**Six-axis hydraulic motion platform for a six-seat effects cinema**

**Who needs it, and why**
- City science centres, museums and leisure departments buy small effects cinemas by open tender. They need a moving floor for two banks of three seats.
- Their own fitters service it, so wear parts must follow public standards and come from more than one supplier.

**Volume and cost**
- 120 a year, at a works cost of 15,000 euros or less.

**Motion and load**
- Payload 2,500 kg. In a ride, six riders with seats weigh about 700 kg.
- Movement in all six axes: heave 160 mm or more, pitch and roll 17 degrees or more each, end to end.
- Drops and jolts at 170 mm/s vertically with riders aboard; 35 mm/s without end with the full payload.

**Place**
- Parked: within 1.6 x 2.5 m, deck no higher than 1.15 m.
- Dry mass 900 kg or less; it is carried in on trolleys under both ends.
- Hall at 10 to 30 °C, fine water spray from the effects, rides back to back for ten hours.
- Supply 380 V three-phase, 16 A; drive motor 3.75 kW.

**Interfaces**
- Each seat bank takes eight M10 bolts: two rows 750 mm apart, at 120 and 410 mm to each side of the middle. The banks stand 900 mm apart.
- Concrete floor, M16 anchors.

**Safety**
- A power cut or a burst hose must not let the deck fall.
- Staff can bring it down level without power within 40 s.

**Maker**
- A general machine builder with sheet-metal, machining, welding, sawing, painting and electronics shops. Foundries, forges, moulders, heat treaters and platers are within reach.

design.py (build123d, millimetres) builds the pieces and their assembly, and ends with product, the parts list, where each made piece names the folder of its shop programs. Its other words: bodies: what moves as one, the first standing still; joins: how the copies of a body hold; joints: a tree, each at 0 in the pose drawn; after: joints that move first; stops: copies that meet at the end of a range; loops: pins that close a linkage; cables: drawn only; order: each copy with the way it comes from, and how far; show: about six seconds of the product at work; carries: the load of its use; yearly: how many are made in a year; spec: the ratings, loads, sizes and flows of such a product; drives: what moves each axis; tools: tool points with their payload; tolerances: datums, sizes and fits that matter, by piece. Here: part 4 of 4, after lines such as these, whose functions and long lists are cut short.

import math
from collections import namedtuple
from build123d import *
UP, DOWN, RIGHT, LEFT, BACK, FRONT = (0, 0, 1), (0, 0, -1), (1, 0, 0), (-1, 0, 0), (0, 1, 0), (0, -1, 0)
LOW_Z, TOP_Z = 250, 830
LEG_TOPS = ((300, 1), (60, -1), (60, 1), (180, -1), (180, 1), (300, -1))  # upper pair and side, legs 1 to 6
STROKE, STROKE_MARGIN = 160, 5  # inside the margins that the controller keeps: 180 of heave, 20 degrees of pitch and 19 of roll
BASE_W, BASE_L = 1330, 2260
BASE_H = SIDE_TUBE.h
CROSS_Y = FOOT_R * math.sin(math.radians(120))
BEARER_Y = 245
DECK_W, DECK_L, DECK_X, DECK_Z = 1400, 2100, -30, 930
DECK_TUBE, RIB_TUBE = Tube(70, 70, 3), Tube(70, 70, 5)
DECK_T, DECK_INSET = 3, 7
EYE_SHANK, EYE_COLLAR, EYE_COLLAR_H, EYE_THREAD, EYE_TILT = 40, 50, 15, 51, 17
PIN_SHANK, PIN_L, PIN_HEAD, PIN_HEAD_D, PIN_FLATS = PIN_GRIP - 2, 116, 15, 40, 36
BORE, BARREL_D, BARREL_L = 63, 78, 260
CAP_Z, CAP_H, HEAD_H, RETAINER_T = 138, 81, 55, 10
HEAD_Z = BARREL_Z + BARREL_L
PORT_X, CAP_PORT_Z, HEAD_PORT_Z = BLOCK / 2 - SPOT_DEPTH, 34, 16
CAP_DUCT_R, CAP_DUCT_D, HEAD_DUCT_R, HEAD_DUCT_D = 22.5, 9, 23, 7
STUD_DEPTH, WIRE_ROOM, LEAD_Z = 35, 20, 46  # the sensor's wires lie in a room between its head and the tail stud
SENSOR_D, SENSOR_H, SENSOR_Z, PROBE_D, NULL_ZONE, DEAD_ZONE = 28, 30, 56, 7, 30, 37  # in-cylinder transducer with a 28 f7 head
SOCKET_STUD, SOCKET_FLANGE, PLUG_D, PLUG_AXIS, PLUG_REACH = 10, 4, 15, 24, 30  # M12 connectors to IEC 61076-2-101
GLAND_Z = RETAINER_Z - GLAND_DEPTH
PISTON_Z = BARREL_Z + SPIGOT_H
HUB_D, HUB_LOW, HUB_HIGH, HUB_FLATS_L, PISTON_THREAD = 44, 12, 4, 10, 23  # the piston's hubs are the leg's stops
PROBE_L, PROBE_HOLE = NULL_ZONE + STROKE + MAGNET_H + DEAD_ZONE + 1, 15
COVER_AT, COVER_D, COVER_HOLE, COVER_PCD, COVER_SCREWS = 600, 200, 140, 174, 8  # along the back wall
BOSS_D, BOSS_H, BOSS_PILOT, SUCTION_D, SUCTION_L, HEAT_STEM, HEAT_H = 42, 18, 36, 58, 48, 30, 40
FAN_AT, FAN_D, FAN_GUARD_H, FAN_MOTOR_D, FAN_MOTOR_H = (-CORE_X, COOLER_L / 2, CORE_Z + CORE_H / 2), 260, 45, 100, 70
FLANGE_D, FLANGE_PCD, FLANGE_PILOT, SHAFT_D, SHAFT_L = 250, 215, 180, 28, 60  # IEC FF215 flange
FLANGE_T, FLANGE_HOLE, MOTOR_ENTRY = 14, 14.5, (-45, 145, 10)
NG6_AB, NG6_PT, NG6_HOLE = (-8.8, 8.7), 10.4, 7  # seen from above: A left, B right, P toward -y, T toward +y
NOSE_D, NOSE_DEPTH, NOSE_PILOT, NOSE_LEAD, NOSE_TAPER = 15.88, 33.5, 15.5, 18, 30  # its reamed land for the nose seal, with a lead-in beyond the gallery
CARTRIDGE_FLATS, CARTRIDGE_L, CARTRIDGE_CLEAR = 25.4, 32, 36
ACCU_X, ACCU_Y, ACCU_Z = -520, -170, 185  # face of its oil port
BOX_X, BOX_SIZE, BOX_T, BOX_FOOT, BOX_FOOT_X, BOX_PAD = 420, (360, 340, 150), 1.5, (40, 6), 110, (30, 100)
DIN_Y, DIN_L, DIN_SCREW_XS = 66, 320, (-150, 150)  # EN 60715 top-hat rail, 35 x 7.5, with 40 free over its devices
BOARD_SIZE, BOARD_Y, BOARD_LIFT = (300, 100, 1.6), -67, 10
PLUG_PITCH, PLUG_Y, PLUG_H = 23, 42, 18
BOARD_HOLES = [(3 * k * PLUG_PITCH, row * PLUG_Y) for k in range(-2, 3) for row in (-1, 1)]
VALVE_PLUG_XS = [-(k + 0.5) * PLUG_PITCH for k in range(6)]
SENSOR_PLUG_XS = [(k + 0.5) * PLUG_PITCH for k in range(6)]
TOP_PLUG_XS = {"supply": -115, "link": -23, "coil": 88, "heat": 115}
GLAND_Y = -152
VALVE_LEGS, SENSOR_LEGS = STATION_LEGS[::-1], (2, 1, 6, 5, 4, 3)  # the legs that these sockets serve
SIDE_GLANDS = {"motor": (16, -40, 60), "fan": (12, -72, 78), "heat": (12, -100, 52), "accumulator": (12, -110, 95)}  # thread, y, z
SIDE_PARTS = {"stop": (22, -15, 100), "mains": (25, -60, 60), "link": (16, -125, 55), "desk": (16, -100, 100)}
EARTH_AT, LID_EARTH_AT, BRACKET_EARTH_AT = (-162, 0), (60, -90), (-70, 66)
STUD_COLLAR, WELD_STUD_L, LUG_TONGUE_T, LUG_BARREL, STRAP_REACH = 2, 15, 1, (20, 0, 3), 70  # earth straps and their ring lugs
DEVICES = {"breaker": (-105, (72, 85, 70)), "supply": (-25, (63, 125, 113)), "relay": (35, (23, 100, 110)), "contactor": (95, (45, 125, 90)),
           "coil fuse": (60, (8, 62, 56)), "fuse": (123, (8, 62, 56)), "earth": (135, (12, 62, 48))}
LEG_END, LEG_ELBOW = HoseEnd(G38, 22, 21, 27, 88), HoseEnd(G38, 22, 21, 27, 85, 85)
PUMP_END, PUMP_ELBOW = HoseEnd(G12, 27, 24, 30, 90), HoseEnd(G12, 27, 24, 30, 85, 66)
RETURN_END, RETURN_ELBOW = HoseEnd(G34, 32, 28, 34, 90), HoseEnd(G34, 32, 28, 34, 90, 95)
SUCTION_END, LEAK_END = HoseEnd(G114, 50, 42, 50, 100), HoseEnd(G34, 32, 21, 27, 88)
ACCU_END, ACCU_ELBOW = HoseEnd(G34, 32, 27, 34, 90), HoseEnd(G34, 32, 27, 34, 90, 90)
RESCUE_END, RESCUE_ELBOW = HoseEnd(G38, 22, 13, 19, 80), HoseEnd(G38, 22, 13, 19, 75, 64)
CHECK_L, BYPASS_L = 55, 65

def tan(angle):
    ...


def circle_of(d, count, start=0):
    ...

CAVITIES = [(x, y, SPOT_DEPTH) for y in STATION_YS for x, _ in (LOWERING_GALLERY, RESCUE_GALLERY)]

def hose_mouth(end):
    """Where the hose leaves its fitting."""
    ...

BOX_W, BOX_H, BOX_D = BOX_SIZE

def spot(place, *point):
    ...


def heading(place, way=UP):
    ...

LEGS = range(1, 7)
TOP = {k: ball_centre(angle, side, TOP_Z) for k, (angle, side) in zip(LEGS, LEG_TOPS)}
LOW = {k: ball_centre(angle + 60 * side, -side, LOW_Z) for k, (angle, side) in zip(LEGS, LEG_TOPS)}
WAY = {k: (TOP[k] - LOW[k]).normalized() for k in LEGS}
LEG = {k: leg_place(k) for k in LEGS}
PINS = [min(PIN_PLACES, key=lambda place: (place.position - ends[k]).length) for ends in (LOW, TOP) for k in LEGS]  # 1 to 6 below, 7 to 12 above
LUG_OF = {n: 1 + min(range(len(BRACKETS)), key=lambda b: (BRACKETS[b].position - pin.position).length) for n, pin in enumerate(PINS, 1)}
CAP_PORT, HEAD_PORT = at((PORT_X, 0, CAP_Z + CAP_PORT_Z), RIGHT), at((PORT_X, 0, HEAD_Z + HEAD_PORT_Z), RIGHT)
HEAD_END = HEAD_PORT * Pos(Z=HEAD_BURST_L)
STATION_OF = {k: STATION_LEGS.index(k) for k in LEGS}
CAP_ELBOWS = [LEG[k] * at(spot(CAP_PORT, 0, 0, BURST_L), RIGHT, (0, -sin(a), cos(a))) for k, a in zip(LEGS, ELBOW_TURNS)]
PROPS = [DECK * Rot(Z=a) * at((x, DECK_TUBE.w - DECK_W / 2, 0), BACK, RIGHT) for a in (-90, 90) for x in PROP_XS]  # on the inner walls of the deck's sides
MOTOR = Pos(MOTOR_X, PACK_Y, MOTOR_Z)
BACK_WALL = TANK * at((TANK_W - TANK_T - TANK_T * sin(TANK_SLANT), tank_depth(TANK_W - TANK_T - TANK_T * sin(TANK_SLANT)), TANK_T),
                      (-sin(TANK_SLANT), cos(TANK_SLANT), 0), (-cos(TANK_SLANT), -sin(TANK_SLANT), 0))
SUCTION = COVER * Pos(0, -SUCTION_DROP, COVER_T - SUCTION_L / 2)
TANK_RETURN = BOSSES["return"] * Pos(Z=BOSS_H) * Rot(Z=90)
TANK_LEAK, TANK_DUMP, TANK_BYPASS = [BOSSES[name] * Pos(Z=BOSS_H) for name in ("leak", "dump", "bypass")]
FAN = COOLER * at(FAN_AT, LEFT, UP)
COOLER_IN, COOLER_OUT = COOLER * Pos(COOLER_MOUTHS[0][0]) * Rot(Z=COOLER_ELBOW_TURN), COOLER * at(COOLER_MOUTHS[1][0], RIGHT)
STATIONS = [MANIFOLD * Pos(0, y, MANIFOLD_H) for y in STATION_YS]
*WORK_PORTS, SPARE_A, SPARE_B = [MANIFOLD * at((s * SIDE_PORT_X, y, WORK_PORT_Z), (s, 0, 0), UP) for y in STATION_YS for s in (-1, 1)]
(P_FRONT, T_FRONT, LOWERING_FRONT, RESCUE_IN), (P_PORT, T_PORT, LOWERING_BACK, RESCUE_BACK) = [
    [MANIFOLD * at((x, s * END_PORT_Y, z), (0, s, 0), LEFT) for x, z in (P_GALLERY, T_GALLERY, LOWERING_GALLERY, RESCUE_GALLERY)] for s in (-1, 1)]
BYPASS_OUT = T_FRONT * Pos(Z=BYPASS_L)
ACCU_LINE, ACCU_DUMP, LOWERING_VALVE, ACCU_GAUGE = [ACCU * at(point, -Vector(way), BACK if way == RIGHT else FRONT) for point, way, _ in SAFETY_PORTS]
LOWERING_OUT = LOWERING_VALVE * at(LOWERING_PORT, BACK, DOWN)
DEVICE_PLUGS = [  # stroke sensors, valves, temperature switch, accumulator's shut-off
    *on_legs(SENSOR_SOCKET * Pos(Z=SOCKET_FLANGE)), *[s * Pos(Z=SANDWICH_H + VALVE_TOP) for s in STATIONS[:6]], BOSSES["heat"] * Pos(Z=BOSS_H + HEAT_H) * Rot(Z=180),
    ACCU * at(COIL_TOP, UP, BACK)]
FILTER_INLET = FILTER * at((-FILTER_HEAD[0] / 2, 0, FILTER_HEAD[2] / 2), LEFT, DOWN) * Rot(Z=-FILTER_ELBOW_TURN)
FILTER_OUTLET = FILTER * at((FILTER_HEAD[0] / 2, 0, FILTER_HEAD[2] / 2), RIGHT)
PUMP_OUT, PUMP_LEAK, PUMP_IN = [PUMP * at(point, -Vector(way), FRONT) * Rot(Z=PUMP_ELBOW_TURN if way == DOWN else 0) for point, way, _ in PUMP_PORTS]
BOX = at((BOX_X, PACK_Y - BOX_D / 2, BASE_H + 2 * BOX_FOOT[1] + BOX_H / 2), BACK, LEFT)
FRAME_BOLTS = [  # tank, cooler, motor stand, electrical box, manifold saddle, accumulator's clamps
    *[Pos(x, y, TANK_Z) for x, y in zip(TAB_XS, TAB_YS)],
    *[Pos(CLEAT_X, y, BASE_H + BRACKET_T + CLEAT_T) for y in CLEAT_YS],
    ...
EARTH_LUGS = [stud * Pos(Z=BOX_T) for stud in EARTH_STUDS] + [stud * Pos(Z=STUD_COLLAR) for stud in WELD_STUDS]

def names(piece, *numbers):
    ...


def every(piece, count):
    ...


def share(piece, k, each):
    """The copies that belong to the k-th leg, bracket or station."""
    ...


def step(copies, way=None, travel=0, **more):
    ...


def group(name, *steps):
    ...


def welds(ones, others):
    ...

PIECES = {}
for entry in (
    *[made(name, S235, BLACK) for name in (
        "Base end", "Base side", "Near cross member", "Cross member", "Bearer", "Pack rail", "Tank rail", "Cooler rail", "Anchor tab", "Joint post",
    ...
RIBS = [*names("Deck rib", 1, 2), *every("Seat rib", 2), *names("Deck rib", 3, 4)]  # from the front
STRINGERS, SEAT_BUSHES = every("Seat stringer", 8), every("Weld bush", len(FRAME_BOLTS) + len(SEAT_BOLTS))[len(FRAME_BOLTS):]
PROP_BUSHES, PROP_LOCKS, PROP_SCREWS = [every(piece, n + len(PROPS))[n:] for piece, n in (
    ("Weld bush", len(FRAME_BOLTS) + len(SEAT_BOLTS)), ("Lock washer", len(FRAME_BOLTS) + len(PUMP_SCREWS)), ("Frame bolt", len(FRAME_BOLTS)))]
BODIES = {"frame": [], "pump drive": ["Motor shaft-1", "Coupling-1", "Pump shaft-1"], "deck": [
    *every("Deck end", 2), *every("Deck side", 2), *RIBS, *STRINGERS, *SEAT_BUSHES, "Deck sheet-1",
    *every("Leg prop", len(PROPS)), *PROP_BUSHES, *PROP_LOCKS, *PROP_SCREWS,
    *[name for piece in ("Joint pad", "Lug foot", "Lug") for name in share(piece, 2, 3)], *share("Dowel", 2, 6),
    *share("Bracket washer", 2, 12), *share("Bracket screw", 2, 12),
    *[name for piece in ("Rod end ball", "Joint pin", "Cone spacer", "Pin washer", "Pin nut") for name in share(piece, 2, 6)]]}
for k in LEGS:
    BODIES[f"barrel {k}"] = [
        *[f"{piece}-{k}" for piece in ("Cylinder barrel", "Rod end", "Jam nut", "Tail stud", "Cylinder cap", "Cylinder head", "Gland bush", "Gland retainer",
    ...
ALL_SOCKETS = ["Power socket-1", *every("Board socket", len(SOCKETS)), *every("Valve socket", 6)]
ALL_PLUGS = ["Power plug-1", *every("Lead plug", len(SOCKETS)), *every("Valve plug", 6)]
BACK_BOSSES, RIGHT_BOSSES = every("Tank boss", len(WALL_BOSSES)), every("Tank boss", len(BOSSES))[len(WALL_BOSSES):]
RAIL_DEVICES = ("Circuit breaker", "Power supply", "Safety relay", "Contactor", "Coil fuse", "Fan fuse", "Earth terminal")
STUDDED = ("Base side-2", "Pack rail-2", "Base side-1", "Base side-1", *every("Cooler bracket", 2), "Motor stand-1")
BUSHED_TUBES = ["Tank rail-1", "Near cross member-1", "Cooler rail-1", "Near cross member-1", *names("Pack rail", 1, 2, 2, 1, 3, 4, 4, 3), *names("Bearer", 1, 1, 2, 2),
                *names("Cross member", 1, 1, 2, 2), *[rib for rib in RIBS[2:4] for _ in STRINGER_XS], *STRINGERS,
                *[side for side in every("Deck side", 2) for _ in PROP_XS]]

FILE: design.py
# Welds are MIG fillets or butts, but for the earth studs, which are stud-welded; the deck sheet is stitched from below, the tank's seams are continuous.
# Torques in N m: pin nuts 250, jam nuts and tail studs 200, pistons 120, bracket screws 90, tie rod nuts 35, valve screws 7, cover screws 5.
# Pistons and their set screws, tail studs, tie rods and the screws of cover, manifold, filter and fan go in with thread lock.
JOINS = [
    *welds(every("Base side", 2), [*every("Base end", 2), "Near cross member-1", *every("Cross member", 2), *every("Bearer", 2)]),
    *welds(every("Pack rail", 4), ["Cross member-2", "Base end-2"]), *welds(["Tank rail-1", "Cooler rail-1"], ["Near cross member-1", "Base end-1"]),
    *welds(["Base side-1"], names("Anchor tab", 1, 4)), *welds(["Base side-2"], names("Anchor tab", 2, 3)), ["Filter post-1", "Bearer-1", "weld"],
    *[weld for n, under in enumerate(("Cross member-1", "Cross member-2", "Near cross member-1"), 1) for weld in welds([f"Joint post-{n}"], [under, f"Joint pad-{n}"])],
    *[[f"Weld bush-{n}", tube, "weld"] for n, tube in enumerate(BUSHED_TUBES, 1)],
    *welds(every("Deck side", 2), [*every("Deck end", 2), *RIBS]),
    *welds(STRINGERS[:4], ["Deck end-1", RIBS[0]]), *welds(STRINGERS[4:], ["Deck end-2", RIBS[-1]]),
    *welds(["Deck sheet-1"], [*every("Deck end", 2), *every("Deck side", 2), *RIBS, *STRINGERS]),
    *[weld for n in (1, 2, 3) for weld in welds([f"Joint pad-{7 - n}"], RIBS[2 * n - 2:2 * n])],
    *[[f"Cone spacer-{n}", f"Lug-{lug}", "press"] for n, lug in LUG_OF.items()],
    *[[f"Lug-{n}", f"Lug foot-{n}", "weld"] for n in range(1, 7)],
    *welds(["Tank shell-1", "Tank back-1"], ["Tank top-1", "Tank floor-1"]), *welds(["Tank back-1"], ["Tank shell-1", "Baffle-1", "Cover ring-1", *BACK_BOSSES]),
    *welds(["Tank shell-1"], RIGHT_BOSSES), ["Tank floor-1", RIGHT_BOSSES[0], "weld"],
    ["Tank top-1", "Baffle-1", "weld"], *welds(["Tank floor-1"], [*every("Tank foot", 3), *every("Tank tab", 2)]),
    ["Suction boss-1", "Access cover-1", "weld"], *[weld for n in (1, 2) for weld in welds([f"Box pad-{n}"], ["Electrical box-1", f"Box foot-{n}"])],
    ["Lid seal-1", "Box lid-1", "glue"], *[[clamp, "Accumulator-1", "clamp"] for clamp in every("Accumulator clamp", 2)],
    *[[dowel, f"Joint pad-{n}", "press"] for n in range(1, 7) for dowel in share("Dowel", n, 2)],
    *[[f"Sensor magnet-{k}", f"Piston rod-{k}", "glue"] for k in LEGS],
    *[[name, "Electrical box-1", "press"] for name in (*every("Lid nut", 4), *every("Board standoff", len(BOARD_HOLES)), *every("Earth stud", 3))],
    ["Earth stud-4", "Box lid-1", "press"],
    *[[f"Earth weld stud-{n}", on, "weld"] for n, on in enumerate(STUDDED, 1)],
    *[[name + "-1", "DIN rail-1", "snap"] for name in RAIL_DEVICES],
    *[[socket, other, how] for socket, lead_end in zip(ALL_SOCKETS, ALL_PLUGS) for other, how in (("Control board-1", "solder"), (lead_end, "press"))],
    ["Post plug-1", "Filter post-1", "press"]]


def leg_steps(k):
    """A fitting sleeve over the rod's thread and flats spares the lips of the gland's seals."""
    up, down, side, out = WAY[k], -WAY[k], heading(LEG[k], RIGHT), heading(PINS[k - 1])
    return [
        group(f"piston {k}", step(f"Piston-{k}"), step(f"Piston O-ring-{k}", up, 30), step(f"Piston seal-{k}", up, 40), step(f"Guide ring-{2 * k}", up, 30)),
        group(f"rod {k}", step(f"Piston rod-{k}"), step(f"Sensor magnet-{k}", down, 35), step(f"Magnet spacer-{k}", down, 30), step(f"Magnet clip-{k}", down, 10),
              step(f"@piston {k}", down, 85), step(f"Piston set screw-{k}", side, 25), step(f"Guide ring-{2 * k - 1}", down, 40)),
        group(f"gland {k}", step(f"Gland bush-{k}"), step(f"Rod seal-{k}", down, 30), step(f"Wiper-{k}", up, 15), step(f"Gland O-ring-{k}", down, 15)),
        group(f"head {k}", step(f"Cylinder head-{k}"), step(f"Barrel O-ring-{2 * k}", down, 15), step(f"@gland {k}", up, 35)),
        group(f"leg {k}", step(f"Cylinder cap-{k}"), step(f"Barrel O-ring-{2 * k - 1}", up, 15), step(f"Stroke sensor-{k}", up, 45), step(f"Sensor clip-{k}", up, PROBE_L + 5),
              step(f"Sensor socket-{k}", -side, 15), step(f"Tail stud-{k}", down, 40), step(f"Cylinder barrel-{k}", up, PROBE_L + 15),
              step(f"@rod {k}", up, 295), step(f"@head {k}", up, 200), step(f"Gland retainer-{k}", up, 130),
              step(share("Tie rod", k, 4), up, 395), step(share("Tie rod nut", k, 4), up, 25),
              step([f"Head burst valve-{k}", f"Hose burst valve-{k}"], side, 20), step(f"Leg hose end-{k}", side, 20),
              step(f"Jam nut-{k}", down, 65), step(names("Rod end", k) + names("Rod end ball", k), down, 50),
              step(f"Jam nut-{k + 6}", up, 65), step(f"Prop washer-{k}", up, 55), step(names("Rod end", k + 6) + names("Rod end ball", k + 6), up, 50),
              step(f"Joint pin-{k}", out, PIN_L + 5))]


def foot_steps(k):
    """The leg comes with its lower pin and is pushed into its lug; the assembly jig cradles its head until the deck is pinned."""
    out, clear = heading(PINS[k - 1]), -heading(PINS[k - 1], BACK) * 700
    return [step(f"@leg {k}", path=[out * 85, out * 85 + WAY[k] * 700]), step(f"Device plug-{k}", heading(DEVICE_PLUGS[k - 1]), 15),
            *[step(f"{piece}-{k}", path=[-out * 45, -out * 45 - clear]) for piece in ("Pin washer", "Pin nut")]]


def eye_steps(n):
    """The deck rests on the jig's stands, with each spacer against its ball; the nut's driver holds the pin's head as well."""
    out = heading(PINS[n - 1])
    return [step(f"Joint pin-{n}", out, PIN_L + 5), step(f"Pin washer-{n}", -out, 45), step(f"Pin nut-{n}", -out, 45)]


def bracket_steps(n, way):
    """The lug is welded to its foot with dummy pins in its bores."""
    spacers = [step(f"Cone spacer-{pin}", heading(PINS[pin - 1]), 15) for pin, lug in LUG_OF.items() if lug == n]
    return [group(f"bracket {n}", step(f"Lug foot-{n}"), step(f"Lug-{n}", way, 30), *spacers), step(f"@bracket {n}", way, 30),
            step(share("Bracket washer", n, 4), way, 15), step(share("Bracket screw", n, 4), way, 35)]


def lug_steps(*numbers):
    return [step(f"{piece}-{n}", heading(EARTH_LUGS[n - 1]), 20) for n in numbers for piece in ("Earth lug", "Earth nut")]


def bolt_steps(*numbers):
    return [step(names("Lock washer", *numbers), UP, 15), step(names("Frame bolt", *numbers), UP, 30)]


WALL_OUT = heading(BACK_WALL)
COVER_WAY = [WALL_OUT * out + Vector(UP) * up for out, up in ((4, 0), (4, 20), (180, 20))]  # the cover is held high until its strainer is through the wall
ORDER = [
    step("Base side-1"), step(["Near cross member-1", *every("Cross member", 2), *every("Bearer", 2)], UP, 70), step("Base side-2", RIGHT, 70),
    step([*every("Pack rail", 4), "Tank rail-1", "Cooler rail-1"], UP, 70), step("Base end-1", FRONT, 90), step("Base end-2", BACK, 90),
    step(names("Anchor tab", 1, 4), RIGHT, 30), step(names("Anchor tab", 2, 3), LEFT, 30),
    step([*every("Joint post", 3), "Filter post-1", *every("Weld bush", len(FRAME_BOLTS))], UP, 30), step(every("Joint pad", 3), UP, 30),
    step(every("Earth weld stud", 4), UP, 20), step(["Post plug-1", *share("Dowel", 1, 6)], UP, 20), *lug_steps(5, 6, 7, 8),
    group("deck", step("Deck side-1"), step(RIBS, UP, 80), step("Deck side-2", RIGHT, 80), step(STRINGERS, UP, 80), step(SEAT_BUSHES, UP, 30),
          step(PROP_BUSHES[:3], RIGHT, 30), step(PROP_BUSHES[3:], LEFT, 30),
          step("Deck end-1", FRONT, 80), step("Deck end-2", BACK, 80), step(share("Joint pad", 2, 3), DOWN, 30), step("Deck sheet-1", UP, 30), step(share("Dowel", 2, 6), DOWN, 20),
          *[s for n in (4, 5, 6) for s in bracket_steps(n, DOWN)],
          step(every("Leg prop", len(PROPS)), DOWN, 80),
          *[step(copies, path=[(x, 0, 0), (x, 0, -200)]) for copies, x in (  # from below, then into the prop's open side
              (PROP_LOCKS[:3], 80), (PROP_SCREWS[:3], 80), (PROP_LOCKS[3:], -80), (PROP_SCREWS[3:], -80))]),
    *[s for n in (1, 2, 3) for s in bracket_steps(n, UP)],
    group("cover", step("Access cover-1"), step("Suction boss-1", WALL_OUT, 35), step("Suction strainer-1", -WALL_OUT, 25)),
    group("tank", step("Tank top-1"), step("Tank shell-1", DOWN, 30), step("Tank back-1", DOWN, 260), step("Baffle-1", DOWN, 260),
          step([*BACK_BOSSES, "Cover ring-1"], WALL_OUT, 15), step("Tank floor-1", DOWN, 20), step(RIGHT_BOSSES, RIGHT, 15),
          step([*every("Tank foot", 3), *every("Tank tab", 2)], DOWN, 20),
          step("Cover gasket-1", WALL_OUT, 15), step("@cover", path=COVER_WAY), step(every("Cover screw", COVER_SCREWS), WALL_OUT, 25),
          step(["Temperature switch-1", "Filler breather-1", "Suction hose end-1", *every("Leak hose end", 2), "Return hose end-2"], WALL_OUT, 35),
          step("Device plug-13", WALL_OUT, 15), step(["Drain cock-1", "Level glass-1"], RIGHT, 25)),
    step("@tank", UP, 500), *bolt_steps(1, 2), step("Return hose elbow-2", path=[WALL_OUT * 20, (0, 0, 500)]),
    *[group(f"cooler end {n}", step(f"Cooler bracket-{n}"), step(f"Earth weld stud-{n + 4}", way, 20), *lug_steps(n + 8)) for n, way in ((1, BACK), (2, FRONT))],
    group("cooler", step("Oil cooler-1"), step("Cooler fan-1", LEFT, 20), step(every("Fan screw", 4), LEFT, 15),
          *[s for n, way in ((1, FRONT), (2, BACK)) for s in (step(f"@cooler end {n}", way, 20), step(share("Cooler washer", n, 2), way, 15), step(share("Cooler bolt", n, 2), way, 35))],
          step("Return hose elbow-1", UP, 20)),
    step("@cooler", UP, 400), step(every("Foot cleat", 2), UP, 15), *bolt_steps(3, 4),
    step("Return hose end-4", path=[(20, 0, 0), (20, -100, 0), (20, -100, 500)]),
    step(every("Accumulator clamp", 2), UP, 20), *bolt_steps(17, 18, 19, 20), step("Accumulator-1", BACK, 720),
    group("safety block", step("Safety block-1"), step(["Lowering valve-1", "Pressure gauge-2"], LEFT, 20), step("Rescue hose elbow-1", DOWN, 15),
          step(["Accumulator hose end-1", "Leg hose elbow-20"], RIGHT, 20), step("Device plug-14", UP, 15)),
    step("@safety block", FRONT, 30),
    group("stand", step("Motor stand-1"), step("Earth weld stud-7", FRONT, 20), *lug_steps(11)),
    group("pump set", step(["Pump motor-1", "Motor shaft-1"]), step("Motor gland-2", RIGHT, 15), step("Coupling-1", RIGHT, 50), step("Bell housing-1", RIGHT, 120),
          step(every("Bell screw", 4), RIGHT, 55),
          *[step(f"{piece}-{n}", path=[(-back, 0, 0), (-back, y, 0)]) for n, (y, _) in enumerate(circle_of(FLANGE_PCD, 4, 45), 1) for piece, back in (("Bell washer", 24), ("Bell nut", 21))],
          step(["Vane pump-1", "Pump shaft-1"], RIGHT, 50), step(names("Lock washer", 21, 22), RIGHT, 140), step(every("Pump screw", 2), RIGHT, 165),
          step(["Pressure hose elbow-1", "Leg hose elbow-19"], UP, 20), step("Suction hose end-2", DOWN, 25),
          step("@stand", DOWN, 30), step(every("Motor bolt", 4), DOWN, 40), step(every("Motor washer", 4), UP, 20), step(every("Motor nut", 4), UP, 18)),
    step("@pump set", UP, 300), *bolt_steps(5, 6, 7, 8),
    group("valve block", step("Manifold-1"), step([*every("Lowering check", 6), *every("Rescue check", 6), *every("Cavity plug", 2)], DOWN, 40),
          step("Manifold saddle-1", DOWN, 35), step(every("Manifold screw", 4), DOWN, 25),
          step("Lowering plug-1", FRONT, 20), step(names("Lowering plug", 2, 3), BACK, 20), step("Lowering plug-4", LEFT, 20), step("Lowering plug-5", RIGHT, 20),
          step(names("Leg hose elbow", *range(1, 13, 2)), LEFT, 20), step(names("Leg hose elbow", *range(2, 13, 2)), RIGHT, 20),
          step([*every("Counterbalance valve", 6), "Lowering stop valve-1"], UP, 100), step([*every("Directional valve", 6), "Relief valve-1"], UP, 60),
          step(every("Valve screw", 28), UP, 100), step("Pressure gauge-1", LEFT, 15), step(names("Device plug", *range(7, 13)), UP, 15)),
    step("@valve block", UP, 500), *bolt_steps(13, 14, 15, 16),
    step(["Check valve-1", "Return hose end-1"], BACK, 20), step("Pressure hose end-1", BACK, 20),
    step(["Bypass valve-1", "Rescue hose end-1"], FRONT, 20), step(["Return hose end-5", "Accumulator hose elbow-1"], FRONT, 20),
    group("filter", step("Filter head-1"), step("Filter can-1", DOWN, 25), step("Return hose elbow-3", LEFT, 20), step("Return hose end-3", RIGHT, 20)),
    step("@filter", UP, 300), step(every("Filter bolt", 2), BACK, 80),
    group("electrical box", step("Electrical box-1"), step(every("Box pad", 2), DOWN, 20), step(every("Box foot", 2), DOWN, 20),
          step(names("Lid nut", 1, 2), LEFT, 10), step(names("Lid nut", 3, 4), RIGHT, 10), step([*every("Board standoff", len(BOARD_HOLES)), *every("Earth stud", 2)], FRONT, 25),
          step("Earth stud-3", BACK, 160), *lug_steps(1, 2, 3), step("DIN rail-1", BACK, 160), step(every("Rail screw", 2), BACK, 160), step(every("Rail nut", 2), FRONT, 15),
          step(every("Cable gland", 12), FRONT, 15), step(every("Gland nut", 12), BACK, 160),
          group("board", step("Control board-1"), step(ALL_SOCKETS, BACK, 10)),
          step("@board", BACK, 160), step(every("Board screw", len(BOARD_HOLES)), BACK, 160), step(ALL_PLUGS, BACK, 160),
          step([name + "-1" for name in RAIL_DEVICES], BACK, 160),
          step([*names("Cable gland", 13, 14, 15), "Motor gland-1"], LEFT, 15), step([*names("Gland nut", 13, 14, 15), "Panel nut-1"], RIGHT, 12),
          step(["Stop button-1", "Mains inlet-1", "Link socket-1", "Desk socket-1"], RIGHT, 40),
          step(["Stop button nut-1", "Mains inlet nut-1", *names("Panel nut", 2, 3)], LEFT, 34),
          group("lid", step("Box lid-1"), step("Earth stud-4", BACK, 25), *lug_steps(4), step("Lid seal-1", FRONT, 30)),
          step("@lid", BACK, 30), step(names("Lid screw", 1, 2), RIGHT, 15), step(names("Lid screw", 3, 4), LEFT, 15)),
    step("@electrical box", UP, 400), *bolt_steps(9, 10, 11, 12),
    *[s for k in LEGS for s in (*leg_steps(k), *foot_steps(k))],
    *[step(f"Leg hose elbow-{k + 12}", path=[heading(port_place) * 20, Vector(-400 if k == 6 else -200, 0, TOP_Z) - port_place.position])  # leg 6's passes the filter's elbow
      for k, port_place in zip(LEGS, CAP_ELBOWS)],
    step("@deck", UP, 200), *[s for k in LEGS for s in eye_steps(k + 6)]]


def mouth(place, end, body="frame", into=False):
    place = place * hose_mouth(end)
    return [body, place.position, heading(place) * (-1 if into else 1)]


def hose(end, start, finish, *way):
    """From one hose end to the other, through these points of the frame."""
    points = [start[1], *map(Vector, way), finish[1]]
    between = [["frame", b, ((b - a).normalized() + (c - b).normalized()).normalized()] for a, b, c in zip(points, points[1:], points[2:])]
    return {"d": end.hose, "finish": "black rubber", "through": [start, *between, finish]}


def lead(d, *corners, finish="black plastic", on="frame"):
    """A cable laid through these corners, each rounded to 3.5 diameters."""
    points = [Vector(p) for p in corners]
    ways = [(b - a).normalized() for a, b in zip(points, points[1:])]
    through = [[on, points[0], ways[0]]]
    for point, before, after in zip(points[1:], ways, ways[1:]):
        reach = 3.5 * d * tan(before.get_angle(after) / 2)
        through += [[on, point - before * reach, before], [on, point + after * reach, after]]
    return {"d": d, "finish": finish, "through": through + [[on, points[-1], ways[-1]]]}


def in_box(*points):
    return [spot(BOX, *p) for p in points]


def plug(x, row, lift=0):
    return (x, BOARD_Y + row * PLUG_Y, BOARD_LIFT + BOARD_SIZE[2] + PLUG_H + lift)


def terminal(device, dx, z, drop=0):
    x, (_, height, _) = DEVICES[device]
    return (x + dx, DIN_Y - height / 2 - drop, z)


def top_terminal(device, dx, z, lift=0):
    x, (_, height, _) = DEVICES[device]
    return (x + dx, DIN_Y + height / 2 + lift, z)


def over_terminal(device, dx, z):
    """From the device's top terminal up to the lane under the box's roof."""
    return [top_terminal(device, dx, z), (DEVICES[device][0] + dx, BOX_H / 2 - 9, z)]


def shoulder(device, dx, dy, lift=0):
    x, (_, _, depth) = DEVICES[device]
    return (x + dx, DIN_Y + dy, BOX_T + depth - 22 + lift)


def from_lug(n, *runs):
    return [spot(EARTH_LUGS[n - 1] * Pos(LUG_BARREL), run, 0, 0) for run in runs]


def earth(n, *way):
    return lead(3, *from_lug(n, 0), *way, finish="#9bbf2e plastic")


def to_plug(x):
    """Up from the frame, through a gland in the box's back, and round into the plug above it."""
    return in_box((x, GLAND_Y, -110), (x, GLAND_Y, plug(x, -1, 24)[2]), plug(x, -1, 24), plug(x, -1))


def from_plug(n, run=0):
    return spot(DEVICE_PLUGS[n - 1], PLUG_REACH + run, 0, PLUG_AXIS)


def valve_lead(n):
    """From the n-th station, beside the valves to the back, and down to the frame."""
    start, turn, x = from_plug(7 + n), from_plug(7 + n, 57 - 7 * n), VALVE_PLUG_XS[5 - n]
    lane, low = BEARER_Y - 20 + 8 * n, BASE_H + 3.5
    return lead(6, start, turn, (turn.X, lane, turn.Z), (VALVE_DROP_X, lane, turn.Z), (VALVE_DROP_X, lane, low), (BOX_X - x, lane, low),
                (BOX_X - x, CROSS_Y + 50, low), *to_plug(x), finish="grey plastic")

def sensor_lead(n, k, *way):
    """Hangs in a slack loop from its plug to the frame, and goes on through these corners."""
    x, along, start = BOX_X - SENSOR_PLUG_XS[n], Vector(WAY[k].X, WAY[k].Y).normalized(), from_plug(k)
    out = along.cross(Vector(UP)) * -LEG_TOPS[k - 1][1]
    bow, tie = [Vector(start.X, start.Y, z) + along * reach + out * aside for reach, aside, z in (NARROW_LOOP if k == 4 else SENSOR_LOOP)]
    corners = [tie, tie + along * 40, *map(Vector, way)]
    loom = lead(5, *corners, (x, corners[-1].Y, LOOM_Z), (x, CROSS_Y + 70, LOOM_Z), *to_plug(SENSOR_PLUG_XS[n]))
    return loom | {"through": [[f"barrel {k}", start, -WAY[k]], ["frame", bow, DOWN], *loom["through"]]}


def sensor_wires(k):
    """Supply, signal and return, inside the cap from the sensor's head to its socket"""
    corners = ((0, SENSOR_Z), (0, LEAD_Z), (SOCKET_STUD - PORT_X, LEAD_Z))
    return [lead(1.5, *[spot(LEG[k], x, y, CAP_Z + z) for x, z in corners], finish=colour + " plastic", on=f"barrel {k}")
            for y, colour in ((-3, "brown"), (0, "black"), (3, "blue"))]


LOOM_Z, VALVE_DROP_X = BASE_H + 14, 100
SENSOR_LOOP = ((-60, 35, 245), (80, 0, LOOM_Z))  # from below the plug toward the leg's top, outward, and height: longer than the leg's swing asks
NARROW_LOOP = ((-70, -10, 245), (80, -40, LOOM_Z))  # leg 4's, between its bracket and the accumulator
SENSOR_WAYS = {3: [(-10, 480, LOOM_Z)], 6: [(0, -385, LOOM_Z)]}
# The DN12 hoses are compact ones to SAE 100R17 (least bend radius 90); each crosses to a far station, and keeps that radius at any six strokes.
# The accumulator's DN19 and the rescue line's DN6 are of the same kind (120 and 50).
# The suction and return hoses are half-bend ones to SAE 100R4, with a wire helix (least bend radius 100 and 65).
CAP_BOWS = {
    1: [(165, -195, 570), (-15, -160, 580), (-145, -15, 490)], 2: [(255, 25, 570), (100, -115, 585), (-105, -130, 500)],
    3: [(-145, 245, 420), (-185, 110, 480), (-185, -10, 435)], 4: [(-350, 60, 445), (-300, -60, 485), (-210, -135, 430)],
    5: [(-325, -70, 500), (-285, 35, 520), (-205, 100, 455)], 6: [(-150, -215, 465), (-155, -110, 480), (-155, -30, 425)]}
HEAD_BOWS = {
    1: [(165, -240, 610), (55, -130, 610), (35, -5, 525)], 2: [(100, 195, 615), (50, 35, 590), (90, -80, 475)],
    3: [(185, 300, 570), (230, 85, 605), (165, -50, 520)], 4: [(-200, -185, 625), (-70, -240, 570), (80, -185, 460)],
    5: [(-250, 120, 555), (-110, 215, 540), (75, 155, 470)], 6: [(180, -315, 570), (250, -125, 590), (195, 10, 515)]}
LINE_BOWS = {
    "suction": [(225, -100, 170), (230, 55, 170), (170, 385, 165), (145, 630, 90), (125, 755, 125)], "pressure": [(175, 615, 480), (115, 525, 340), (-15, 430, 220)],
    "to cooler": [(-110, 395, 145), (-260, 325, 130), (-345, 125, 170), (-430, -85, 280), (-560, -235, 380), (-580, -385, 445)],
    "to filter": [(-215, -545, 115), (-115, -450, 150), (-80, -345, 200), (-70, -235, 275), (-65, -220, 360)],
    "to tank": [(310, -350, 440), (355, -355, 370)], "leak": [(280, 550, 490), (330, 240, 245), (335, 30, 170), (375, -185, 175)],
    "bypass": [(-40, -460, 150)], "accumulator": [(-265, -245, 185)], "dump": [(-400, -485, 195), (-395, -605, 165)],
    "rescue": [(-310, -255, 95), (-130, -380, 90), (-45, -385, 115), (5, -340, 145)]}
HOSES = [
    *[hose(LEG_END, mouth(CAP_ELBOWS[k - 1], LEG_ELBOW, f"barrel {k}"), mouth(WORK_PORTS[2 * STATION_OF[k]], LEG_ELBOW, into=True), *CAP_BOWS[k]) for k in LEGS],
    *[hose(LEG_END, mouth(LEG[k] * HEAD_END, LEG_END, f"barrel {k}"), mouth(WORK_PORTS[2 * STATION_OF[k] + 1], LEG_ELBOW, into=True), *HEAD_BOWS[k]) for k in LEGS],
    hose(SUCTION_END, mouth(SUCTION * Pos(Z=SUCTION_L), SUCTION_END), mouth(PUMP_IN, SUCTION_END, into=True), *LINE_BOWS["suction"]),
    hose(PUMP_END, mouth(PUMP_OUT, PUMP_ELBOW), mouth(P_PORT * Pos(Z=CHECK_L), PUMP_END, into=True), *LINE_BOWS["pressure"]),
    hose(RETURN_END, mouth(T_PORT, RETURN_END), mouth(COOLER_IN, RETURN_ELBOW, into=True), *LINE_BOWS["to cooler"]),
    hose(RETURN_END, mouth(COOLER_OUT, RETURN_END), mouth(FILTER_INLET, RETURN_ELBOW, into=True), *LINE_BOWS["to filter"]),
    hose(RETURN_END, mouth(FILTER_OUTLET, RETURN_END), mouth(TANK_RETURN, RETURN_ELBOW, into=True), *LINE_BOWS["to tank"]),
    hose(LEG_END, mouth(PUMP_LEAK, LEG_ELBOW), mouth(TANK_LEAK, LEAK_END, into=True), *LINE_BOWS["leak"]),
    hose(RETURN_END, mouth(BYPASS_OUT, RETURN_END), mouth(TANK_BYPASS, RETURN_END, into=True), *LINE_BOWS["bypass"]),
    hose(ACCU_END, mouth(ACCU_LINE, ACCU_END), mouth(P_FRONT, ACCU_ELBOW, into=True), *LINE_BOWS["accumulator"]),
    hose(LEG_END, mouth(ACCU_DUMP, LEG_ELBOW), mouth(TANK_DUMP, LEAK_END, into=True), *LINE_BOWS["dump"]),
    hose(RESCUE_END, mouth(LOWERING_OUT, RESCUE_ELBOW), mouth(RESCUE_IN, RESCUE_END, into=True), *LINE_BOWS["rescue"])]
FAN_HUB = spot(FAN, -FAN_MOTOR_D / 2, 0, FAN_MOTOR_H - 10)
FAN_LANE = 15 - BASE_W / 2
MOTOR_TERMINAL = spot(MOTOR * Pos(MOTOR_ENTRY), -12, 0, 0)
(_, MOTOR_Y, MOTOR_OUT), (_, FAN_Y, FAN_OUT), (_, HEAT_Y, HEAT_OUT), (_, COIL_Y, COIL_OUT) = SIDE_GLANDS.values()
(_, STOP_Y, STOP_OUT), (_, MAINS_Y, MAINS_OUT), (_, LINK_Y, LINK_OUT), (_, DESK_Y, DESK_OUT) = SIDE_PARTS.values()
LEADS = [
    *[valve_lead(n) for n in range(6)],
    *[sensor_lead(n, k, *SENSOR_WAYS.get(k, ())) for n, k in enumerate(SENSOR_LEGS)],
    *[wire for k in LEGS for wire in sensor_wires(k)],
    lead(9, MOTOR_TERMINAL, (165, MOTOR_TERMINAL.Y, MOTOR_TERMINAL.Z), (165, MOTOR_TERMINAL.Y, spot(BOX, 0, MOTOR_Y, 0).Z),
         *in_box((BOX_X - 165, MOTOR_Y, MOTOR_OUT), (terminal("contactor", 10, 0)[0], MOTOR_Y, MOTOR_OUT), terminal("contactor", 10, MOTOR_OUT))),
    lead(6, FAN_HUB, (FAN_HUB.X, FAN_HUB.Y, LOOM_Z), (FAN_LANE, FAN_HUB.Y + 80, LOOM_Z), (FAN_LANE, BASE_L / 2 - 40, LOOM_Z), (190, BASE_L / 2 - 40, LOOM_Z),
         *in_box((BOX_X - 190, FAN_Y, 180), (BOX_X - 190, FAN_Y, FAN_OUT), (terminal("fuse", 0, 0)[0], FAN_Y, FAN_OUT),
                 terminal("fuse", 0, FAN_OUT, 60), terminal("fuse", 0, 22, 24), terminal("fuse", 0, 22))),
    lead(5, from_plug(13), from_plug(13, 25), (-60, -480, LOOM_Z + 10), (260, -480, LOOM_Z + 10), (260, -200, LOOM_Z + 10), (240, CROSS_Y, LOOM_Z + 10),
         *in_box((BOX_X - 198, HEAT_Y, -60), (BOX_X - 198, HEAT_Y, HEAT_OUT), (TOP_PLUG_XS["heat"] + 20, HEAT_Y, HEAT_OUT), plug(TOP_PLUG_XS["heat"], 1, 18), plug(TOP_PLUG_XS["heat"], 1))),
    lead(5, from_plug(14), from_plug(14, 40), (ACCU_X - 70, ACCU_Y + 30, ACCU_Z + 60), (ACCU_X - 70, ACCU_Y + 30, LOOM_Z), (FAN_LANE + 10, ACCU_Y + 100, LOOM_Z),
         (FAN_LANE + 10, BASE_L / 2 - 52, LOOM_Z), (175, BASE_L / 2 - 52, LOOM_Z),
         *in_box((BOX_X - 175, COIL_Y, 180), (BOX_X - 175, COIL_Y, COIL_OUT), (terminal("coil fuse", 0, 0)[0], COIL_Y, COIL_OUT),
                 terminal("coil fuse", 0, COIL_OUT, 60), terminal("coil fuse", 0, 22, 24), terminal("coil fuse", 0, 22))),
    lead(3, *in_box(top_terminal("relay", -5, 25), top_terminal("relay", -5, 25, 14), top_terminal("coil fuse", 0, 25, 33), top_terminal("coil fuse", 0, 25)), finish="red plastic"),
    lead(8, *in_box((20 - BOX_W / 2, MAINS_Y, MAINS_OUT), (terminal("breaker", -22, 0)[0], MAINS_Y, MAINS_OUT), terminal("breaker", -22, 40, 30), terminal("breaker", -22, 40)), finish="grey plastic"),
    earth(1, *from_lug(1, 14), *in_box((-145, MAINS_Y + 10, 25), (-145, MAINS_Y + 8, MAINS_OUT - 3), (20 - BOX_W / 2, MAINS_Y + 8, MAINS_OUT - 3))),
    earth(2, *from_lug(2, 12), *in_box((-EARTH_AT[0], DIN_Y + 52, 18), top_terminal("earth", 0, 18, 21), top_terminal("earth", 0, 18))),
    earth(3, *from_lug(3, 34), *from_lug(5, 20, 0)),
    earth(4, *from_lug(4, 16), *in_box((95, -40, 125), (150, -70, 115), (165, -10, 110), shoulder("earth", 0, -27, 60), shoulder("earth", 0, -27))),
    *[earth(a, *from_lug(a, 16), *from_lug(b, 16, 0)) for a, b in ((6, 11), (7, 9), (8, 10))],
    lead(8, *in_box(*over_terminal("breaker", 18, 28), *over_terminal("contactor", 0, 28)[::-1]), finish="grey plastic"),
    lead(3, *in_box(shoulder("contactor", 5, 27), shoulder("contactor", 5, 27, 20), shoulder("fuse", 0, 27, 70), shoulder("fuse", 0, 27)), finish="grey plastic"),
    lead(3, *in_box(*over_terminal("breaker", 29, 14), *over_terminal("fuse", 0, 14)[::-1]), finish="blue plastic"),  # the fan's neutral
    lead(5, *in_box(top_terminal("breaker", 0, 42), top_terminal("breaker", 0, 42, 22), top_terminal("breaker", 42, 60, 22), terminal("supply", -38, 60, 19),
                    terminal("supply", 0, 60, 19), terminal("supply", 0, 60)), finish="grey plastic"),
    lead(4, *in_box(top_terminal("supply", 20, 60), top_terminal("supply", 20, 60, 16), top_terminal("relay", -5, 60, 28.5), top_terminal("relay", -5, 60)), finish="red plastic"),
    lead(4, *in_box(terminal("relay", -5, 52), terminal("relay", -5, 52, 41), plug(TOP_PLUG_XS["supply"], 1, 22), plug(TOP_PLUG_XS["supply"], 1)), finish="red plastic"),
    lead(4, *in_box((34 - BOX_W / 2, STOP_Y, STOP_OUT), (-120, STOP_Y, STOP_OUT), (-80, STOP_Y, 82), terminal("relay", 5, 82, 31), terminal("relay", 5, 82)), finish="yellow plastic"),
    lead(5, *in_box((16 - BOX_W / 2, DESK_Y, DESK_OUT), (terminal("relay", -5, 0)[0], DESK_Y, DESK_OUT), terminal("relay", -5, 68, 45), terminal("relay", -5, 68)), finish="yellow plastic"),
    lead(3, *in_box(top_terminal("relay", 5, 75), top_terminal("relay", 5, 75, 26), top_terminal("contactor", -15, 60, 14), top_terminal("contactor", -15, 60)),
         finish="yellow plastic"),  # the contactor's mirror contact
    lead(3, *in_box(plug(TOP_PLUG_XS["coil"], 1), plug(TOP_PLUG_XS["coil"], 1, 14), terminal("contactor", -18, 42, 14), terminal("contactor", -18, 42)), finish="blue plastic"),
    lead(4, *in_box((16 - BOX_W / 2, LINK_Y, LINK_OUT), (-140, LINK_Y, LINK_OUT), (-110, -70, LINK_OUT), (TOP_PLUG_XS["link"], -70, 46),
                    plug(TOP_PLUG_XS["link"], 1, 16), plug(TOP_PLUG_XS["link"], 1)), finish="grey plastic")]

BALL_RANGE = {way: [-EYE_TILT, EYE_TILT] for way in ("tilt", "lean", "turn")}  # about its pin a rod end could swing further
# The pump holds 63 bar and delivers only what the valves draw, so it idles on 0.5 kW. Its torque limiter keeps the motor at 3.75 kW:
# 38 L/min at 50 bar, all 55 L/min at 34 bar, which still lifts the level deck with its whole payload (20 bar in the worst leg).
PRESSURE, RATED_PRESSURE = 6.3, 5  # MPa at stall and at 38 L/min
LOSSES = 0.8  # MPa in valves, hoses and seals at the pump's own flow; 1.8 at LEG_SPEED
RATED_BAR, PAYLOAD = 70, 2500
PISTON_AREA = math.pi * BORE ** 2 / 4
THRUST, STALL_THRUST = round((RATED_PRESSURE - LOSSES) * PISTON_AREA, -2), round(PRESSURE * PISTON_AREA, -2)
# Drops and jolts run on the accumulator, which gives 2.8 L from 63 down to 40 bar: all six legs at the valves' full flow, or 205 mm/s of heave.
# The pump alone keeps up 34 to 49 mm/s a leg without end, and refills the accumulator in 5 s.
VALVE_FLOW = 32  # L/min
LEG_SPEED = int(VALVE_FLOW * 1e6 / 60 / PISTON_AREA)  # mm/s
RIDE = [(1, (70, 70, 70, 70, 70, 70)), (0.8, (25, 115, 115, 80, 60, 25)), (0.8, (45, 55, 55, 130, 130, 45)),  # seconds, and legs 1 to 6: lift, pitch, roll,
        (0.8, (115, 35, 115, 60, 130, 35)), (1.8, (STROKE - STROKE_MARGIN,) * 6), (0.8, (25,) * 6)]  # yaw, top of the heave, drop


def oil(inlet, outlet, bore):
    return {"of": "hydraulic oil", "bar": 10 * PRESSURE, "in": inlet, "out": outlet, "bore": bore}


def move(seconds, strokes):
    return {"move": {f"leg {k}": length for k, length in zip(LEGS, strokes)}, "seconds": seconds, "steady": True}


product = {
    "name": "Six-axis hydraulic motion simulator platform (Stewart platform robot)",
    "yearly": 120,
    "pieces": PIECES,
    "bodies": BODIES,
    "joins": JOINS,
    "joints": [
        *[{"name": f"foot {k}", "type": "ball", "on": "frame", "moves": f"barrel {k}", "at": LOW[k], "axis": WAY[k], "range": BALL_RANGE} for k in LEGS],
        *[{"name": f"leg {k}", "type": "slide", "on": f"barrel {k}", "moves": f"rod {k}", "at": spot(LEG[k], 0, 0, GLAND_Z), "axis": WAY[k], "range": [0, STROKE],
           "after": {f"leg {other}": 0 for other in LEGS if other != k}} for k in LEGS],  # a leg moves at any length of the other five
        {"name": "eye 1", "type": "ball", "on": "rod 1", "moves": "deck", "at": TOP[1], "axis": WAY[1], "range": BALL_RANGE},
        {"name": "pump shaft", "type": "hinge", "on": "frame", "moves": "pump drive", "at": MOTOR.position, "axis": RIGHT}],
    # Eyes 2 to 6 close the loops, and have the range of eye 1
    "loops": [{"between": [f"rod {k}", "deck"], "type": "ball", "at": TOP[k], "axis": WAY[k]} for k in LEGS[1:]],
    "stops": [stop for k in LEGS for stop in ({"joint": f"leg {k}", "at": 0, "between": [f"Piston-{k}", f"Cylinder cap-{k}"]},
                                              {"joint": f"leg {k}", "at": STROKE, "between": [f"Piston-{k}", f"Cylinder head-{k}"]})],
    # The ratings are for pushing, and a leg pulls with 0.69 of them; its "brake" is the counterbalance valve, which shuts the oil in
    "drives": [{"joint": f"leg {k}", "by": [f"Cylinder barrel-{k}", f"Piston-{k}"], "rated": THRUST, "peak": STALL_THRUST, "speed": LEG_SPEED, "brake": True} for k in LEGS],
    "tools": [{"on": "Deck sheet-1", "at": [DECK_X, 0, DECK_Z + DECK_TUBE.h + DECK_T], "payload_kg": PAYLOAD}],
    # 380 V, three phases, 16 A: mains inlet (its plug is the isolator) > RCBO > contactor > overload relay > pump motor (8 A); contactor > fan fuse > fan (230 V, 0.4 A).
    # Earth: mains inlet > stud in the box > earth terminal > motor, fan and power supply by a core of their cables; straps to lid, frame, stand and cooler brackets.
    # 24 V, 10 A: RCBO > power supply > safety relay > control board, and > coil fuse > the accumulator's shut-off (0.8 A); 8.7 A in all.
    # The sealed box (IP54) sheds its 35 W through its walls, 14 K over the room.
    # Stop circuit: two channels, each through one contact of the box's service stop button and, by the desk socket, one of the operator's, which stands
    # at hand height on the show cabinet. Either opens the safety relay: valves centre, the accumulator is shut off, the contactor drops. A short between
    # the channels, an empty socket or a mains failure does the same. The relay closes again only on the operator's reset button, in series with the
    # contactor's mirror contact.
    # Control board: twelve solenoids (1.2 A each, six at a time) by one three-core lead and one 2 A fuse a valve, the contactor's coil (0.2 A), six stroke
    # sensors (24 V in, 0.5 to 4.5 V out; under 0.25 V is a broken lead and shuts all valves) by one three-core lead a leg, the oil temperature switch,
    # and RS-232 from the link socket to the show computer.
    # Oil: strainer > pump > check valve > manifold > valves > legs (A to the caps, B to the heads); manifold > cooler > filter > tank; pump's case > tank.
    # Of a drop's 190 L/min, what cooler and filter don't take at 3 bar goes by the bypass valve straight to the tank.
    # Accumulator: its safety block lets oil in from the manifold at any time, and out only with power on and above 40 bar, which keeps 2 L for lowering.
    # The block's relief valve and hand dump have their own hose to the tank.
    # The counterbalance valves hold the legs without power; the burst valves in cap and head shut at 1.3 times the full flow, and hold a leg whose hose fails.
    # Lowering without power, in 30 s: accumulator > lowering valve at the frame's left edge (28 bar) > rescue gallery > rescue checks > heads, which draws in
    # even a leg that hangs in tension. The same pressure opens the lowering stop valve: caps > lowering checks (1 L/min each whatever the load, so all legs
    # run in at 5.3 mm/s) > lowering gallery > stop valve > tank. With the knob let go the stop valve shuts, and no hose outside the legs' own carries their load.
    "cables": HOSES + LEADS,
    # The seats' feet are bolted through the deck sheet to these tubes
    "carries": [{"on": RIBS[2:4] + STRINGERS, "newtons": round(PAYLOAD * 9.81, -2)}],
    "spec": {
        "grams": 820000,
        "volts": 380, "watts": 3750,
        "loads": [*[{"in": f"Cylinder barrel-{k}", "bar": RATED_BAR} for k in LEGS], {"in": "Manifold-1", "bar": RATED_BAR},
                  {"in": "Access cover-1", "bar": 0.1}],  # the tank is vented
        "flows": [
            oil(spot(P_PORT, 0, 0, -20), spot(STATIONS[0], 0, -NG6_PT, -2), 6), oil(spot(STATIONS[0], 0, NG6_PT, -2), spot(T_PORT, 0, 0, -20), 6),
            oil(spot(P_FRONT, 0, 0, -20), spot(STATIONS[6], 0, -NG6_PT, -2), 6), oil(spot(RESCUE_IN, 0, 0, -15), spot(STATIONS[6], NG6_AB[1], 0, -2), 2),
            oil(spot(LEG[1] * CAP_PORT, 0, 0, -14), spot(LEG[1], CAP_DUCT_R + 4, 0, PISTON_Z + HUB_LOW / 2), 6),
            oil(spot(LEG[1] * HEAD_PORT, 0, 0, -14), spot(LEG[1], HEAD_DUCT_R + 4, 0, HEAD_Z - 40), 6)]},
    # The lands on which the cartridges' noses seal
    "tolerances": {"Manifold": {"features": [{"at": [x, y, z + CARTRIDGE_L - 2], "d": NOSE_D, "size": "H8", "ra": 0.8} for x, y, z in CAVITIES]}},
    "order": ORDER,
    "show": [move(*part) for part in RIDE],
}
